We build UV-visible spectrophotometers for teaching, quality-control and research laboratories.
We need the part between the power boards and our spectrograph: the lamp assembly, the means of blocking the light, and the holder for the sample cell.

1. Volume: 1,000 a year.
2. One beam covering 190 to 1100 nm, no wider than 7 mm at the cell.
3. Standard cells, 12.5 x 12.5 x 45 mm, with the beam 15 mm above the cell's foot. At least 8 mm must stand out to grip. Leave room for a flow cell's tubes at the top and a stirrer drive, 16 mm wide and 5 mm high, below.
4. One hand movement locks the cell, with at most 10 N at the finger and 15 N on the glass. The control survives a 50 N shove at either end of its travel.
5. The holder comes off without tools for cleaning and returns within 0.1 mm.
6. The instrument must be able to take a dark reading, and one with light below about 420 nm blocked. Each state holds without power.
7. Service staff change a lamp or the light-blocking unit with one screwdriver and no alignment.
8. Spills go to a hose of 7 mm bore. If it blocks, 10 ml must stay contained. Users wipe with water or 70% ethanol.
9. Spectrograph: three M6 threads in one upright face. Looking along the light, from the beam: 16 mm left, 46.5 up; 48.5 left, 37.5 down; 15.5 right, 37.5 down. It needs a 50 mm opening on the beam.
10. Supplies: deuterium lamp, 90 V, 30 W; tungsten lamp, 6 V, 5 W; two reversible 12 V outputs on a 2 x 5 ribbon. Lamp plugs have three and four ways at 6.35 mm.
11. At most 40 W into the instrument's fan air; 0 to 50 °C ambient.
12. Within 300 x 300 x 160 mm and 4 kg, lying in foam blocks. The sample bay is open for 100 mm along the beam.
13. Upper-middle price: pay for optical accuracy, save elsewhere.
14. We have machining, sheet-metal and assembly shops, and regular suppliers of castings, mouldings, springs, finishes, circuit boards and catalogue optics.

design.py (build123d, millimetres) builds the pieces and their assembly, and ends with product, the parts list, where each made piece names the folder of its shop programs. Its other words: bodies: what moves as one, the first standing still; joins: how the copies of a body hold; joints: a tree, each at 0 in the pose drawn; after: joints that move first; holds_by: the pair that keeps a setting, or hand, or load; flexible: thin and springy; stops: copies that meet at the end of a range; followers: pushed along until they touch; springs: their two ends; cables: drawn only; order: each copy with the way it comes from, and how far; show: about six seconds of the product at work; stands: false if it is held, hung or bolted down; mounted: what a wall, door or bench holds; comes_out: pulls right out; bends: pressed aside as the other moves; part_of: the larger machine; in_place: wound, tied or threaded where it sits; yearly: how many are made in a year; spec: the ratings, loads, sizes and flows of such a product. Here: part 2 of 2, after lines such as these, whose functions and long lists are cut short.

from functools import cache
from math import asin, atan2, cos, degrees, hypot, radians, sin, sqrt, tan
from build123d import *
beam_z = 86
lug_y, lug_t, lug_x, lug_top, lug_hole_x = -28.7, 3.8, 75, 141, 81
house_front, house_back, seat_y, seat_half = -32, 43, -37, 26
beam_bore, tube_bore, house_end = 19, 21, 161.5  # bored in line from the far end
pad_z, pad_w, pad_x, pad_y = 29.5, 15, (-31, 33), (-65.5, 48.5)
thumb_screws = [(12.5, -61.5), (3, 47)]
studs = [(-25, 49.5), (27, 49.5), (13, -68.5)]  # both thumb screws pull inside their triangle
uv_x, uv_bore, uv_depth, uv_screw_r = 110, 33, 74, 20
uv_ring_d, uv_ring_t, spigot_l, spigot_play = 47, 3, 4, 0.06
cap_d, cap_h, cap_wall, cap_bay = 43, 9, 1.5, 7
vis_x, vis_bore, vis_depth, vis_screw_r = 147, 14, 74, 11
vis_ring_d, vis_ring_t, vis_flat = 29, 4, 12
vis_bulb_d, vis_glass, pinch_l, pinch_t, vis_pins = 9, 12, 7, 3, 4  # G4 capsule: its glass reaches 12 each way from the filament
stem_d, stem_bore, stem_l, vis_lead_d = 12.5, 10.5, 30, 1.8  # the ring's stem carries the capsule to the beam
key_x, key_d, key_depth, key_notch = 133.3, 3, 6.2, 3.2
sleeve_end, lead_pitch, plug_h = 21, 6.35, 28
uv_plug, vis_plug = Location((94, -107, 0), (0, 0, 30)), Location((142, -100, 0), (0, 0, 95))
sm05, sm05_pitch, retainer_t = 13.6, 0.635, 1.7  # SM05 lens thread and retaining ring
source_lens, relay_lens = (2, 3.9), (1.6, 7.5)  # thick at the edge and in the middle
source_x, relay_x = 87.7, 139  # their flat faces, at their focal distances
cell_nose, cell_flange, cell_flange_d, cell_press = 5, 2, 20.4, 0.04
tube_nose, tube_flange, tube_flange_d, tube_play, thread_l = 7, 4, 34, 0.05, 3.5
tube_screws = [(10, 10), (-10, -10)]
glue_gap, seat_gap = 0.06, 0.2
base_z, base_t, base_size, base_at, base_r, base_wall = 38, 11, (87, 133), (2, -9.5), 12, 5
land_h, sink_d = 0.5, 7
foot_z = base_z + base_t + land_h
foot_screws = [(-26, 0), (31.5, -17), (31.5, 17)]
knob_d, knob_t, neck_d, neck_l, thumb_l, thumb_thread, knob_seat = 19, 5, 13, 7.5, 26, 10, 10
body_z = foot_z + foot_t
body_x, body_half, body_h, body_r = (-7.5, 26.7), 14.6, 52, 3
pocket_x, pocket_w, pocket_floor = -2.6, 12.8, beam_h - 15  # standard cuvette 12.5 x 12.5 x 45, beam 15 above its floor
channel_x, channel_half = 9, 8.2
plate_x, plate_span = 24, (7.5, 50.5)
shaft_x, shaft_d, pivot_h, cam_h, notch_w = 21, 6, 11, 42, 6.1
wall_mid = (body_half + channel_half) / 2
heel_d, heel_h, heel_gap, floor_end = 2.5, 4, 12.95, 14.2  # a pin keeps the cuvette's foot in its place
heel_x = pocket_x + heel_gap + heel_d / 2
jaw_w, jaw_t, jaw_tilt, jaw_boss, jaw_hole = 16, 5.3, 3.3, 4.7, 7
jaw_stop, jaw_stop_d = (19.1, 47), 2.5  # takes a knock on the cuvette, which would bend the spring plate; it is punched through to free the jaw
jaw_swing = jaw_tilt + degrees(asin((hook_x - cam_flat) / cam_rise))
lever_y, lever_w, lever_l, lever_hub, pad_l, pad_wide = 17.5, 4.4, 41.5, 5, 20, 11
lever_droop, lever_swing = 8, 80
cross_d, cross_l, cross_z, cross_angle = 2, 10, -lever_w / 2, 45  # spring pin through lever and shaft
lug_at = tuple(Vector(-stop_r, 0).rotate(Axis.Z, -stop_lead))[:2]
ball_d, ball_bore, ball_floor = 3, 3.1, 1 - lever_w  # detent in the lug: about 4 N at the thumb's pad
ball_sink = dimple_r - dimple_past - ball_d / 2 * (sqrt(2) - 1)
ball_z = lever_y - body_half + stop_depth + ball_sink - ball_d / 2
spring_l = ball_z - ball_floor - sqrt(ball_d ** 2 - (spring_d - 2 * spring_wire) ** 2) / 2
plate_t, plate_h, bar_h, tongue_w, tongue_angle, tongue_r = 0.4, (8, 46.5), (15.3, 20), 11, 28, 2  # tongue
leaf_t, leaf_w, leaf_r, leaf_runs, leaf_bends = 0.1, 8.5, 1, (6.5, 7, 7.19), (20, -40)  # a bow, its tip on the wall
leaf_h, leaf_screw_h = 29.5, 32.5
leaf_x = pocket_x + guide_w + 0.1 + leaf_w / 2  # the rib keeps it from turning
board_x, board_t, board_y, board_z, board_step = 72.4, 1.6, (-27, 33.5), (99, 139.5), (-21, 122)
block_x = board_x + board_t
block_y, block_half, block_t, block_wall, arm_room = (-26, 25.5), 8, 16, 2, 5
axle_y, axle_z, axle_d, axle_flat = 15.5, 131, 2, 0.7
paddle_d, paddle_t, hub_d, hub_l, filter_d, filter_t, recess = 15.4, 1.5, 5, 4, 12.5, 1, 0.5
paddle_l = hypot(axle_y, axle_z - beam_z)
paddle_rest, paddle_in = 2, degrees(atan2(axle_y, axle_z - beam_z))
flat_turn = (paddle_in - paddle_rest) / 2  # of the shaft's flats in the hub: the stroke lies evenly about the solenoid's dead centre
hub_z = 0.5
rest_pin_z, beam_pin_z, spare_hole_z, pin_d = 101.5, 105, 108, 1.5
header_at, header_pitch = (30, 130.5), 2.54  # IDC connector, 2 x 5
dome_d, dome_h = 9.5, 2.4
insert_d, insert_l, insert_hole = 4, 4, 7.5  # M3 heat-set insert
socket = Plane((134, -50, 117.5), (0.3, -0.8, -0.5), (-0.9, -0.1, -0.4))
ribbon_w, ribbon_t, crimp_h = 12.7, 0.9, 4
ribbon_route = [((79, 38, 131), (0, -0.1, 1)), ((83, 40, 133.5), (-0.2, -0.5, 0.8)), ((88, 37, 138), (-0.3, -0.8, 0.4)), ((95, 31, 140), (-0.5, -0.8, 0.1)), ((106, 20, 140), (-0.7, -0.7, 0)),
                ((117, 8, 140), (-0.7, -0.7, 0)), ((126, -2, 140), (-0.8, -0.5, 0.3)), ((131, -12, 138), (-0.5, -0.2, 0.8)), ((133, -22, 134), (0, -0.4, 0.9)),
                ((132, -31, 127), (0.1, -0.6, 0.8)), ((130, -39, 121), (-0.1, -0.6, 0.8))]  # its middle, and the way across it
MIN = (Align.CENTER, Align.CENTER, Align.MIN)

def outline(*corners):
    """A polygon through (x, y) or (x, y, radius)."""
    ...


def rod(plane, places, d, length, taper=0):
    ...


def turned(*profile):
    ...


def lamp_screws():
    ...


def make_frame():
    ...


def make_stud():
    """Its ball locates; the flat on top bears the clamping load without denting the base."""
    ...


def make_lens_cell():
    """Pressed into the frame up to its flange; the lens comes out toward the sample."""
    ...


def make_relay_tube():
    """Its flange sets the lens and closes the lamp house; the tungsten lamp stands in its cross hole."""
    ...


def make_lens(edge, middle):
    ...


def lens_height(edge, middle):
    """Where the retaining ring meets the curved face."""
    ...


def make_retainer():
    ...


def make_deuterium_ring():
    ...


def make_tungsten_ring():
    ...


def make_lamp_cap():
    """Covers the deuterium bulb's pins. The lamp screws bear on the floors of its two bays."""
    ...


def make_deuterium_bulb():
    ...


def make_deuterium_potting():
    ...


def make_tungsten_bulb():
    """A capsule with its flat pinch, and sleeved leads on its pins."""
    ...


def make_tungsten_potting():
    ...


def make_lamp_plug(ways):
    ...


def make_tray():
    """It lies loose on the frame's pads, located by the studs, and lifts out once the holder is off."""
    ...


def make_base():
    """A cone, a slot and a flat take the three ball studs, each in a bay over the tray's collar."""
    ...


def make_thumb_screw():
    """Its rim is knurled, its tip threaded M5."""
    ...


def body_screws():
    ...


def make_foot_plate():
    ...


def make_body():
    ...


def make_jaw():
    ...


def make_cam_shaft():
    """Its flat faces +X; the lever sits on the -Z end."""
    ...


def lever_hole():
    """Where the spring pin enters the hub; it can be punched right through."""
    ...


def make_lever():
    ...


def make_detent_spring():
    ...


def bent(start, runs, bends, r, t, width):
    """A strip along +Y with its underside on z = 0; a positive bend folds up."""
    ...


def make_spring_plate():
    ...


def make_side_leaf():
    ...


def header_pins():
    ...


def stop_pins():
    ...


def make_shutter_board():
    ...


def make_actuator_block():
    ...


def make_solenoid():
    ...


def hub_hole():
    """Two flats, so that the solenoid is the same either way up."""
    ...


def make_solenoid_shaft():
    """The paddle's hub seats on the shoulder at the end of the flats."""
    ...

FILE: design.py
def paddle(*windows):
    """Its cranked arm lies against the outer pin at rest, and against the middle pin in the beam."""
    def across(y, z, angle):
        return (y - axle_y) * cos(radians(angle)) + (z - axle_z) * sin(radians(angle))

    outer, inner = across(axle_y, rest_pin_z, paddle_rest) - pin_d / 2, across(0, beam_pin_z, -paddle_in) + pin_d / 2
    with BuildPart() as p:
        with BuildSketch():
            add(outline((-1.8, 0), (inner, -18), (inner, 4 - paddle_l), (outer, 4 - paddle_l), (outer, -19), (1.8, 0)))
            with Locations((0, -paddle_l)):
                Circle(paddle_d / 2)
        extrude(amount=paddle_t)
        add(rod(Plane.XY, [(0, 0)], hub_d, hub_l))
        with BuildSketch():
            add(hub_hole())
        extrude(amount=hub_l, mode=Mode.SUBTRACT)
        add(list(windows), mode=Mode.SUBTRACT)
    return p.part


def make_shutter_paddle():
    return paddle(rod(Plane.XY.offset(paddle_t), [(0, -paddle_l)], filter_d, -recess))


def filter_seat():
    return rod(Plane.XY, [(0, -paddle_l)], filter_d + seat_gap, recess)


def make_filter_paddle():
    return paddle(filter_seat(), rod(Plane.XY, [(0, -paddle_l)], filter_d - 1.5, paddle_t))


def make_filter():
    return rod(Plane.XY, [(0, 0)], filter_d, filter_t)


def make_shaft_cap():
    r = dome_d / 2
    return turned((r - 2, 0), (r, 0), (r - 0.2, dome_h, 2), (0, dome_h), (0, 1), (r - 2.2, 1))


def crimp(start, length):
    """The ribbon's straight end, where a connector grips it."""
    with BuildPart() as p:
        with Locations((start + length / 2, 0, crimp_h)):
            Box(length, ribbon_w, ribbon_t)
    return p.part


def make_ribbon_header():
    with BuildPart() as p:
        Box(6, 17, 6.5, align=MIN)
        add(rod(Plane.XY, header_pins(), 0.7, -board_t - 1))
        add(crimp(-2, 6), mode=Mode.SUBTRACT)
    return p.part


def make_ribbon_socket():
    with BuildPart() as p:
        Box(6, 17.5, 14, align=MIN)
        with Locations((3.4, 0, 10)):
            Box(0.8, 4, 8)
        add([rod(Plane.XY.offset(14), header_pins(), 1.3, -6), crimp(-4, 6)], mode=Mode.SUBTRACT)
        add(Plane((-2, 0, 0.2), (0, 1, 0), (0, 0, -1)) * bent(0, (10, 4, 10), (50, 50), 5, 0.5, 12))  # pull tab
    return p.part


def ribbon_section():
    """A ridge over each of its ten wires."""
    valleys = [Vector(ribbon_w * (k / 10 - 0.5), ribbon_t / 2 - 0.1) for k in range(11)]
    with BuildSketch() as s:
        with BuildLine():
            for way in (1, -1):
                for a, b in zip(valleys, valleys[1:]):
                    SagittaArc(a * way, b * way, 0.07)
                Line(valleys[-1] * way, valleys[0] * -way)
        make_face()
    return s.sketch


def make_ribbon():
    header = Plane(along_x(block_x, *header_at))
    ends = [Plane(plane.from_local_coords((x, 0, crimp_h)), plane.y_dir, plane.x_dir) for plane, x in ((header, 4), (socket, -4))]
    points = [ends[0].origin, *[Vector(p) for p, _ in ribbon_route], ends[1].origin]
    ways = [(b - a).normalized() for a, b in zip(points, points[2:])]
    middle = [Plane(p, Vector(across) - way * way.dot(Vector(across)), way) for (p, across), way in zip(ribbon_route, ways)]
    with BuildPart() as p:
        for plane in (ends[0], *middle, ends[1]):
            with BuildSketch(plane):
                add(ribbon_section())
        loft()
        add([header.location * crimp(-2, 6), socket.location * crimp(-4, 6)])
    return p.part


def make_pan_screw(d, length):
    head_d, head_h = {2: (4, 1.6), 2.5: (5, 2.1), 3: (5.6, 2.4)}[d]
    with BuildPart() as p:
        add(turned((0, -length), (d / 2, -length), (d / 2, 0), (head_d / 2, 0), (head_d / 2, head_h, 0.55 * head_h), (0, head_h)))
        with Locations((0, 0, head_h)):
            Box(d, d / 4, head_h, mode=Mode.SUBTRACT)
            Box(d / 4, d, head_h, mode=Mode.SUBTRACT)
    return p.part


def make_body_screw():
    with BuildPart() as p:
        add(turned((0, -10), (1.5, -10), (1.5, -1.86), (3.36, 0), (0, 0)))
        with BuildSketch():
            RegularPolygon(1, 6, major_radius=False)
        extrude(amount=-1.3, mode=Mode.SUBTRACT)
    return p.part


def make_insert():
    return turned((1.5, 0), (insert_d / 2, 0), (insert_d / 2, -insert_l), (1.5, -insert_l))


def make_dowel(d, length):
    c = d / 10
    return turned((0, 0), (d / 2 - c, 0), (d / 2, c), (d / 2, length - c), (d / 2 - c, length), (0, length))


def make_spring_pin():
    """As fitted; free, it is 2.3 across."""
    r = cross_d / 2 + 0.02
    return turned((0.6, 0), (r - 0.15, 0), (r, 0.4), (r, cross_l - 0.4), (r - 0.15, cross_l), (0.6, cross_l))


def along_x(x, y, z):
    return Location(Plane.YZ.shift_origin((0, y, z)).offset(x))


def to_front(x, y, z):
    return Location(Plane.XZ.shift_origin((x, 0, z)).offset(-y))


if __name__ == "__main__":
    uv, vis = to_front(uv_x, seat_y, beam_z), to_front(vis_x, seat_y, beam_z)
    source, relay = [along_x(x, 0, beam_z) * Rot(180, 0, 0) for x in (source_x, relay_x)]
    board, block = along_x(board_x, 0, axle_z), along_x(block_x, 0, axle_z)
    filter_axle = block * Pos(axle_y, 0, hub_z) * Rot(0, 0, paddle_rest)
    shutter_axle = block * Pos(-axle_y, 0, hub_z) * Rot(0, 0, -paddle_rest)
    to_coil = Pos(0, 0, arm_room - hub_z)
    lever = to_front(shaft_x, lever_y, body_z + cam_h) * Rot(0, 0, lever_droop)
    jaw = to_front(shaft_x, 0, body_z + pivot_h) * Rot(0, 0, -jaw_tilt)
    leaf = Location(Plane((leaf_x, -channel_half, body_z + leaf_h), (-1, 0, 0), (0, 1, 0)))
    stud, retainer, solenoid, shaft, dome, thumb = make_stud(), make_retainer(), make_solenoid(), make_solenoid_shaft(), make_shaft_cap(), make_thumb_screw()
    m3, foot_screw, plate_screw, body_screw, stop_pin = make_pan_screw(3, 10), make_pan_screw(2.5, 10), make_pan_screw(2.5, 5), make_body_screw(), make_dowel(pin_d, 6)
    assembly = Compound(children=[
        Pos(0, 0, 0) * make_frame(),  # Frame-1
        *[Pos(x, y, pad_z) * stud for x, y in studs],  # Ball stud
        to_front(key_x, seat_y + key_depth - 1, beam_z) * make_dowel(key_d, 8),  # Key pin-1
        source * make_lens_cell(),  # Lens cell-1
        relay * make_relay_tube(),  # Relay tube-1
        source * make_lens(*source_lens),  # Source lens-1
        relay * make_lens(*relay_lens),  # Relay lens-1
        *[optic * Pos(0, 0, lens_height(*lens)) * retainer for optic, lens in ((source, source_lens), (relay, relay_lens))],  # Retaining ring
        *[along_x(house_end + tube_flange, y, beam_z + z) * m3 for y, z in tube_screws],  # Tube screw
        uv * make_deuterium_ring(),  # Deuterium ring-1
        uv * make_deuterium_bulb(),  # Deuterium bulb-1
        uv * make_deuterium_potting(),  # Deuterium potting-1
        uv * Pos(0, 0, uv_ring_t) * make_lamp_cap(),  # Lamp cap-1
        vis * make_tungsten_ring(),  # Tungsten ring-1
        vis * make_tungsten_bulb(),  # Tungsten bulb-1
        vis * make_tungsten_potting(),  # Tungsten potting-1
        *[to_front(x, seat_y - (uv_ring_t + cap_wall if x == uv_x else vis_ring_t), z) * m3 for x, z in lamp_screws()],  # Lamp screw
        uv_plug * make_lamp_plug(3),  # Deuterium plug-1
        vis_plug * make_lamp_plug(4),  # Tungsten plug-1
        board * make_shutter_board(),  # Shutter board-1
        block * make_actuator_block(),  # Actuator block-1
        *[block * Rot(0, 0, a) * Pos(axle_y, 0, arm_room) * solenoid for a in (0, 180)],  # Solenoid
        *[axle * to_coil * Rot(0, 0, a) * shaft for axle, a in ((filter_axle, flat_turn), (shutter_axle, 180 - flat_turn))],  # Solenoid shaft
        filter_axle * make_filter_paddle(),  # Filter paddle-1
        filter_axle * Pos(0, -paddle_l, recess - filter_t) * make_filter(),  # Filter-1
        shutter_axle * Pos(0, 0, hub_l) * Rot(0, 180, 0) * make_shutter_paddle(),  # Shutter paddle-1
        *[board * Pos(u, v, 0) * stop_pin for u, v in stop_pins()],  # Paddle stop
        *[board * Pos(u, 0, 0) * Rot(180, 0, 0) * dome for u in (axle_y, -axle_y)],  # Shaft cap
        along_x(block_x, *header_at) * make_ribbon_header(),  # Ribbon header-1
        Pos(0, 0, 0) * make_ribbon(),  # Ribbon cable-1
        socket.location * make_ribbon_socket(),  # Ribbon socket-1
        to_front(lug_hole_x, lug_y, axle_z) * make_insert(),  # Shutter insert-1
        to_front(lug_hole_x, lug_y - lug_t, axle_z) * m3,  # Shutter screw-1
        Pos(0, 0, 0) * make_tray(),  # Spill tray-1
        Pos(0, 0, base_z) * make_base(),  # Holder base-1
        *[Pos(x, y, base_z + knob_seat) * thumb for x, y in thumb_screws],  # Thumb screw
        Pos(0, 0, foot_z) * make_foot_plate(),  # Foot plate-1
        *[Pos(x, y, body_z) * foot_screw for x, y in foot_screws],  # Foot screw
        Pos(0, 0, body_z) * make_body(),  # Holder body-1
        *[Pos(x, y, foot_z + sink_d / 2 - 3.36) * Rot(180, 0, 0) * body_screw for x, y in body_screws()],  # Body screw
        Pos(heel_x, 0, body_z + pocket_floor + heel_h - 10) * make_dowel(heel_d, 10),  # Heel pin-1
        jaw * make_jaw(),  # Jaw-1
        jaw * Pos(0, 0, -12) * make_dowel(shaft_d, 24),  # Pivot pin-1
        Pos(0, 0, body_z) * to_front(jaw_stop[0], body_half, jaw_stop[1]) * make_dowel(jaw_stop_d, 10),  # Jaw stop-1
        to_front(shaft_x, 0, body_z + cam_h) * Rot(0, 0, -lever_swing) * make_cam_shaft(),  # Cam shaft-1
        lever * make_lever(),  # Lever-1
        lever * lever_hole().offset(0.2).location * make_spring_pin(),  # Lever pin-1
        lever * Pos(*lug_at, ball_floor) * make_detent_spring(),  # Detent spring-1
        lever * Pos(*lug_at, ball_z) * Sphere(ball_d / 2),  # Detent ball-1
        along_x(plate_x, 0, body_z) * make_spring_plate(),  # Spring plate-1
        *[along_x(plate_x + plate_t, y, beam_z) * plate_screw for y in (-wall_mid, wall_mid)],  # Plate screw
        leaf * make_side_leaf(),  # Side leaf spring-1
        leaf * Pos(0, leaf_screw_h - leaf_h, leaf_t) * make_pan_screw(2, 3),  # Leaf screw-1
    ])


def lead(d, colour, start, route, plug, way):
    """From a lamp's base to one way of its plug."""
    end = (plug * Pos(way * lead_pitch, 0, plug_h)).position
    points = [start, *route, tuple(end)]
    ways = [(0, -1, 0), *[tuple((Vector(b) - Vector(a)).normalized()) for a, b in zip(points, points[2:])], (0, 0, -1)]
    return {"d": d, "finish": colour + " rubber", "through": [["frame", p, w] for p, w in zip(points, ways)]}


def made(folder, material, finish, **more):
    return {"folder": folder, "material": material, "finish": finish, **more}


def lens_thread(male, top, length):
    return {"male": male, "d": sm05, "pitch": sm05_pitch, "from": [0, 0, top], "to": [0, 0, top - length]}


def copies(name, count):
    return [f"{name}-{k + 1}" for k in range(count)]


def put(names, way, travel):
    return {"put": names.split(", ") if isinstance(names, str) else names, "from": way, "travel": travel}


UP, DOWN, FRONT, REAR, LEFT, RIGHT = [0, 0, 1], [0, 0, -1], [0, -1, 0], [0, 1, 0], [-1, 0, 0], [1, 0, 0]
BLACK, ALLOY = "black anodised", "aluminium 6061-T6"
A2 = {"material": "stainless steel 304", "finish": "stainless steel"}  # where the sample may spill
SOLENOID = "bistable rotary solenoid 12 x 12, 12 V 1 W, 30 degrees, magnet holds 0.3 N mm"  # the pulse's polarity sets its way
uv_leads, vis_leads = seat_y - sleeve_end, seat_y - vis_ring_t
paddle_swing = paddle_rest + paddle_in
unscrewed = 360 * (pad_z - base_z - knob_seat + thumb_l) / 0.8
detent = [(to_front(shaft_x, lever_y, body_z + cam_h) * Rot(0, 0, lever_droop) * Pos(*lug_at, z)).position for z in (ball_floor, ball_floor + spring_l)]
lever_drag = ["Detent spring-1", ["Detent ball-1", "Holder body-1"], "Spring plate-1", ["Cam shaft-1", "Jaw-1"]]
lever_tip = (to_front(shaft_x, lever_y + pad_wide / 2, body_z + cam_h) * Rot(0, 0, lever_droop) * Pos(5 - lever_l, 3, 0)).position

product = {
    "name": "Spectrophotometer optical bench with lamp house, shutter and cuvette holder",
    "yearly": 1000,
    "part_of": "UV-visible spectrophotometer",
    "stands": False,
    "mounted": ["Frame-1"],  # not bolted: it lies between the instrument's foam blocks
    "pieces": {
        "Frame": made("frame", "aluminium A356", "#94846a paint"),
        "Ball stud": made("ball_stud", "stainless steel 303", "stainless steel"),
        "Lens cell": made("lens_cell", "brass C360", "brass", threads=[lens_thread(False, cell_nose, thread_l)]),
        "Relay tube": made("relay_tube", ALLOY, "aluminium", threads=[lens_thread(False, tube_nose, thread_l)]),
        "Deuterium ring": made("deuterium_ring", ALLOY, "aluminium"),
        "Lamp cap": made("lamp_cap", "PPS-GF40", "black plastic"),
        "Tungsten ring": made("tungsten_ring", ALLOY, BLACK),
        "Deuterium potting": made("deuterium_potting", "silicone", "black rubber"),
        "Tungsten potting": made("tungsten_potting", "silicone", "black rubber"),
        "Shutter board": made("shutter_board", "FR4", "#6f9c14 plastic"),
        "Actuator block": made("actuator_block", "PBT-GF30", "#38393b plastic"),
        "Filter paddle": made("filter_paddle", "PC", "black plastic"),
        "Shutter paddle": made("shutter_paddle", "PC", "black plastic"),
        "Shaft cap": made("shaft_cap", "PC", "clear"),
        "Spill tray": made("spill_tray", "PP", "black plastic"),
        "Holder base": made("holder_base", "aluminium A356", "#1c1c1e paint"),
        "Thumb screw": made("thumb_screw", "stainless steel 303", "blackened steel", threads=[{"male": True, "d": 5, "pitch": 0.8, "from": [0, 0, -thumb_l], "to": [0, 0, thumb_thread - thumb_l]}]),
        "Foot plate": made("foot_plate", ALLOY, BLACK),
        "Holder body": made("holder_body", ALLOY, BLACK),
        "Jaw": made("jaw", ALLOY, BLACK),
        "Cam shaft": made("cam_shaft", "stainless steel 303", "stainless steel"),
        "Lever": made("lever", ALLOY, BLACK),
        "Spring plate": made("spring_plate", "stainless spring steel 301", "stainless steel", flexible=True),
        "Side leaf spring": made("side_leaf", "stainless spring steel 301", "stainless steel", flexible=True),
        "Detent spring": made("detent_spring", "stainless steel 304", "stainless steel"),
        "Filter": {"bought": "optical long-pass filter GG420, 12.5 x 1", "material": "glass", "finish": "clear", "grams": 0.3},
        "Retaining ring": {"bought": "lens retaining ring SM05", "material": ALLOY, "finish": BLACK, "grams": 0.2, "threads": [lens_thread(True, retainer_t, retainer_t)]},
        "Source lens": {"bought": "plano-convex lens 12.7, fused silica, f 25", "material": "quartz glass", "finish": "clear", "grams": 1},
        "Relay lens": {"bought": "aspheric condenser lens 12.7, f 8", "material": "glass", "finish": "clear", "grams": 2},
        "Deuterium bulb": {"bought": "deuterium lamp bulb, shine-through, 90 V 30 W", "material": "quartz glass", "finish": "clear", "grams": 35},
        "Tungsten bulb": {"bought": "tungsten halogen bulb G4 with wire leads, 6 V 5 W", "material": "quartz glass", "finish": "clear", "grams": 4},
        "Deuterium plug": {"bought": "latching plug, 3 ways at 6.35", "material": "PA6", "finish": "white plastic", "grams": 5},
        "Tungsten plug": {"bought": "latching plug, 4 ways at 6.35", "material": "PA6", "finish": "white plastic", "grams": 6},
        "Solenoid": {"bought": SOLENOID, "material": "steel", "finish": "blackened steel", "grams": 7},
        "Solenoid shaft": {"bought": SOLENOID, "material": "stainless steel", "finish": "stainless steel", "grams": 0.4},
        "Ribbon header": {"bought": "IDC board connector 2 x 5 at 2.54", "material": "PBT-GF30", "finish": "#38393b plastic", "grams": 1},
        "Ribbon cable": {"bought": "ribbon cable, 10 ways at 1.27, 136 long", "material": "PVC", "finish": "#e6d6cf plastic", "grams": 3, "flexible": True},
        "Ribbon socket": {"bought": "IDC socket plug 2 x 5 at 2.54", "material": "PBT-GF30", "finish": "#d8d6d2 plastic", "grams": 2},
        "Paddle stop": {"bought": "solder pin 1.5 x 6", "material": "brass", "finish": "brass", "grams": 0.1},
        "Lever pin": {"bought": "spring pin ISO 8752 2 x 10", "material": "stainless spring steel 301", "finish": "stainless steel", "grams": 0.2},
        "Key pin": {"bought": "ISO2338 3x8"}, "Pivot pin": {"bought": "ISO2338 6x24", **A2}, "Heel pin": {"bought": "ISO2338 2.5x10", **A2}, "Jaw stop": {"bought": "ISO2338 2.5x10", **A2},
        "Detent ball": {"bought": "BALL 3", "material": "stainless steel 440C", "finish": "stainless steel"},
        "Lamp screw": {"bought": "ISO7045 M3x10"}, "Shutter screw": {"bought": "ISO7045 M3x10"}, "Tube screw": {"bought": "ISO7045 M3x10"}, "Shutter insert": {"bought": "INSERT M3x4"},
        "Foot screw": {"bought": "ISO7045 M2.5x10", **A2}, "Plate screw": {"bought": "ISO7045 M2.5x5", **A2},
        "Leaf screw": {"bought": "ISO7045 M2x3", **A2}, "Body screw": {"bought": "ISO10642 M3x10", **A2},
    },
    "bodies": {
        "frame": [],
        "holder": ["Holder base-1", "Foot plate-1", "Holder body-1", "Heel pin-1", "Jaw stop-1", "Spring plate-1", "Side leaf spring-1", "Leaf screw-1",
                   *copies("Foot screw", 3), *copies("Body screw", 2), *copies("Plate screw", 2)],
        "lever": ["Lever-1", "Cam shaft-1", "Lever pin-1", "Detent spring-1"],
        "ball": ["Detent ball-1"],
        "jaw": ["Jaw-1", "Pivot pin-1"],
        "filter": ["Filter paddle-1", "Filter-1", "Solenoid shaft-1"],
        "shutter": ["Shutter paddle-1", "Solenoid shaft-2"],
        "front screw": ["Thumb screw-1"],
        "rear screw": ["Thumb screw-2"],
    },
    "joins": [
        *[[c, "Frame-1", "press"] for c in [*copies("Ball stud", 3), "Key pin-1", "Lens cell-1"]],
        ["Spill tray-1", "Frame-1", "rests"], ["Shutter insert-1", "Actuator block-1", "press"],
        *[[f"{lamp} potting-1", f"{lamp} {part}-1", "glue"] for lamp in ("Deuterium", "Tungsten") for part in ("ring", "bulb")],
        ["Lamp cap-1", "Deuterium ring-1", "glue"],
        *[[c, "Actuator block-1", "glue"] for c in [*copies("Solenoid", 2), "Shutter board-1"]],
        *[[c, "Shutter board-1", "solder"] for c in [*copies("Solenoid", 2), *copies("Paddle stop", 3), "Ribbon header-1"]],
        *[[c, "Shutter board-1", "glue"] for c in copies("Shaft cap", 2)],
        ["Filter paddle-1", "Solenoid shaft-1", "glue"], ["Shutter paddle-1", "Solenoid shaft-2", "glue"], ["Filter-1", "Filter paddle-1", "glue"],
        ["Ribbon cable-1", "Ribbon header-1", "crimp"], ["Ribbon cable-1", "Ribbon socket-1", "crimp"],
        *[[c, "Holder body-1", "press"] for c in ("Heel pin-1", "Jaw stop-1")], ["Pivot pin-1", "Jaw-1", "press"], ["Lever pin-1", "Lever-1", "press"], ["Lever pin-1", "Cam shaft-1", "press"],
    ],
    "joints": [
        *[{"name": name, "type": "screw", "on": "frame", "moves": name, "at": [x, y, pad_z], "axis": UP, "pitch": 0.8, "range": [0, unscrewed], "comes_out": True}
          for name, (x, y) in zip(("front screw", "rear screw"), thumb_screws)],
        {"name": "holder", "type": "slide", "on": "frame", "moves": "holder", "at": [0, 0, base_z], "axis": UP, "range": [0, 6], "comes_out": True,
         "after": {"front screw": unscrewed, "rear screw": unscrewed}},
        {"name": "lever", "type": "hinge", "on": "holder", "moves": "lever", "at": [shaft_x, 0, body_z + cam_h], "axis": FRONT, "range": [0, lever_swing], "holds_by": ["Detent ball-1", "Holder body-1"]},
        {"name": "ball", "type": "slide", "on": "lever", "moves": "ball", "at": detent[1], "axis": REAR, "range": [0, ball_sink]},
        {"name": "jaw", "type": "hinge", "on": "holder", "moves": "jaw", "at": [shaft_x, 0, body_z + pivot_h], "axis": FRONT, "range": [0, jaw_swing]},
        {"name": "filter", "type": "hinge", "on": "frame", "moves": "filter", "at": [block_x + arm_room, axle_y, axle_z], "axis": LEFT, "range": [0, paddle_swing],
         "holds_by": ["Solenoid-1", "Solenoid shaft-1"]},  # unpowered, the solenoid's magnet holds the paddle on either pin
        {"name": "shutter", "type": "hinge", "on": "frame", "moves": "shutter", "at": [block_x + arm_room, -axle_y, axle_z], "axis": RIGHT, "range": [0, paddle_swing],
         "holds_by": ["Solenoid-2", "Solenoid shaft-2"]},
    ],
    "stops": [
        *[{"joint": "lever", "at": at, "between": ["Lever-1", "Holder body-1"]} for at in (0, lever_swing)],
        *[{"joint": joint, "at": at, "between": [joint.title() + " paddle-1", f"Paddle stop-{pin}"]}
          for joint, at, pin in (("filter", 0, 1), ("filter", paddle_swing, 3), ("shutter", 0, 2), ("shutter", paddle_swing, 3))],
    ],
    "followers": [{"joint": "jaw", "between": ["Jaw-1", "Cam shaft-1"], "toward": 1}, {"joint": "ball", "between": ["Detent ball-1", "Holder body-1"], "toward": -1}],
    "springs": [{"copy": "Detent spring-1", "from": ["lever", detent[0]], "to": ["ball", detent[1]]}],
    "bends": [["Spring plate-1", "Jaw-1"]],
    "cables": [
        lead(2.6, "#1848c8", (uv_x - 3.5, uv_leads, beam_z), [(109, -74, 92), (118, -86, 98), (132, -93, 103), (146, -100, 104), (135, -112, 104), (122, -117, 98), (112, -115, 81), (106, -108, 52)], uv_plug, 0),
        lead(3.6, "black", (uv_x + 3.5, uv_leads, beam_z), [(117, -74, 95), (124, -86, 103), (134, -97, 107), (139, -108, 107), (128, -119, 106), (112, -124, 98), (101, -121, 76)], uv_plug, -1),
        lead(3, "black", (uv_x, uv_leads, beam_z), [(113, -76, 95), (126, -89, 108), (137, -102, 111), (135, -117, 109), (129, -128, 101), (123, -127, 81), (116, -118, 64), (109, -107, 48)], uv_plug, 1),
        lead(vis_lead_d, "#d8303c", (vis_x + vis_pins / 2, vis_leads, beam_z), [(149, -55, 83), (150, -65, 66), (148, -75, 48), (131, -84, 41), (133, -92, 40)], vis_plug, 1.5),
        lead(vis_lead_d, "black", (vis_x - vis_pins / 2, vis_leads, beam_z), [(149, -54, 80), (152, -65, 68), (144, -76, 51), (134, -90, 46), (138, -104, 42)], vis_plug, -1.5),
    ],
    "order": [
        {"put": ["Frame-1"]}, put(copies("Ball stud", 3), UP, 20), put("Key pin-1", FRONT, 70),
        put("Lens cell-1", RIGHT, 90), put("Source lens-1", LEFT, 15), put("Retaining ring-1", LEFT, 15),
        {"group": "relay optic", "steps": [{"put": ["Relay tube-1"]}, put("Relay lens-1", LEFT, 10), put("Retaining ring-2", LEFT, 10)]},
        put("@relay optic", RIGHT, 45), put(copies("Tube screw", 2), RIGHT, 15),
        {"group": "deuterium lamp", "steps": [{"put": ["Deuterium ring-1"]}, {"put": ["Deuterium potting-1"], "in_place": "poured"}, put("Deuterium bulb-1", REAR, 35), put("Lamp cap-1", FRONT, 25)]},
        {"group": "tungsten lamp", "steps": [{"put": ["Tungsten ring-1"]}, {"put": ["Tungsten potting-1"], "in_place": "poured"}, put("Tungsten bulb-1", REAR, 40)]},
        put("@deuterium lamp", FRONT, 120), put("@tungsten lamp", FRONT, 60), put(copies("Lamp screw", 4), FRONT, 25),
        put("Deuterium plug-1, Tungsten plug-1", FRONT, 30),  # the leads' crimped contacts pass the cap's slot, then click into the plugs
        {"group": "board", "steps": [{"put": ["Shutter board-1"]}, put(copies("Paddle stop", 3), RIGHT, 10), put(copies("Shaft cap", 2), LEFT, 5)]},
        {"group": "ribbon", "steps": [{"put": ["Ribbon cable-1"]}, put("Ribbon header-1", FRONT, 10), put("Ribbon socket-1", socket.x_dir, 10)]},
        {"group": "filter arm", "steps": [{"put": ["Filter paddle-1"]}, put("Filter-1", LEFT, 5)]},
        {"group": "shutter module", "steps": [
            {"put": ["Actuator block-1"]}, put("Shutter insert-1", FRONT, 10), put("Solenoid-1, Solenoid shaft-1", LEFT, 20), put("Solenoid-2, Solenoid shaft-2", LEFT, 20),
            put("Shutter paddle-1", LEFT, 15), put("@filter arm", LEFT, 15), put("@board", LEFT, 15), put("@ribbon", RIGHT, 10)]},
        put("@shutter module", UP, 70), put("Shutter screw-1", FRONT, 20),
        put("Spill tray-1", UP, 145),
        {"group": "lever", "steps": [{"put": ["Lever-1"]}, put("Detent spring-1", FRONT, 10), put("Detent ball-1", FRONT, 5)]},
        {"group": "clamp", "steps": [{"put": ["Jaw-1"]}, put("Pivot pin-1", REAR, 25), put("Cam shaft-1", REAR, 30)]},
        {"group": "cuvette holder", "steps": [
            {"put": ["Holder body-1"]}, put("Heel pin-1", UP, 45), put("Side leaf spring-1", UP, 30), put("Leaf screw-1", REAR, 30), put("@clamp", RIGHT, 25), put("Jaw stop-1", REAR, 30),
            put("Spring plate-1", RIGHT, 15), put(copies("Plate screw", 2), RIGHT, 10), put("@lever", REAR, 15), put("Lever pin-1", Vector(RIGHT).rotate(Axis.Y, -lever_droop - cross_angle), 15),
            put("Foot plate-1", DOWN, 10), put(copies("Body screw", 2), DOWN, 15), put("Holder base-1", DOWN, 10), put(copies("Foot screw", 3), UP, 15)]},
        put("@cuvette holder", UP, 110), put(copies("Thumb screw", 2), UP, 30),
    ],
    "show": [
        {"move": {"shutter": paddle_swing}, "seconds": 0.5}, {"move": {"lever": lever_swing}, "seconds": 1.2}, {"light": True, "seconds": 0.8},
        {"move": {"shutter": 0}, "seconds": 0.5}, {"move": {"filter": paddle_swing}, "seconds": 0.7}, {"move": {"filter": 0}, "seconds": 0.7},
        {"move": {"shutter": paddle_swing}, "seconds": 0.5}, {"move": {"lever": 0}, "seconds": 1.2},
    ],
    "spec": {
        "mates": [["Holder body-1", "cuvette holder"]],
        "wetted": ["Spill tray-1"], "meets": ["water", "ethanol"], "range_c": [0, 50], "watts": 35,
        "volts": 90,  # the deuterium arc, struck with some hundred volts; the shutter takes 12 V, the tungsten lamp 6 V
        "loads": [{"joint": "lever", "newtons": 50}],
        "acts": [
            {"act": "tighten thumb screw", "joint": "front screw", "from": unscrewed, "to": 0, "grip": "Thumb screw-1", "at": [*thumb_screws[0], base_z + knob_seat + neck_l + knob_t / 2],
             "hold": "Frame-1", "by": [["Thumb screw-1", "Holder base-1"]], "curve": [[unscrewed, 5], [15, 5], [0, 300]], "source": "usual finger torque"},
            {"act": "tube into hole", "mate": "cuvette", "hold": "Frame-1", "by": ["Side leaf spring-1"], "curve": [[0, 0], [7, 0], [9, 0.8], [11, 0.5], [35, 0.5]], "source": "worked"},
            {"act": "lock lever", "joint": "lever", "from": 0, "to": lever_swing, "grip": "Lever-1", "at": lever_tip, "hold": "Frame-1",
             "by": lever_drag, "curve": [[0, 4.2], [2, 4.7], [9, 1.2], [25, 0.9], [68, 0.6], [77, -1.5], [lever_swing, 2]], "source": "worked"},
            {"act": "release lever", "joint": "lever", "from": lever_swing, "to": 0, "grip": "Lever-1", "at": lever_tip, "hold": "Frame-1",
             "by": lever_drag, "curve": [[lever_swing, 3.8], [78, 4.3], [71, 1.6], [35, 1.6], [12, 1.1], [3, -1], [0, 2]], "source": "worked"},
        ],
    },
}
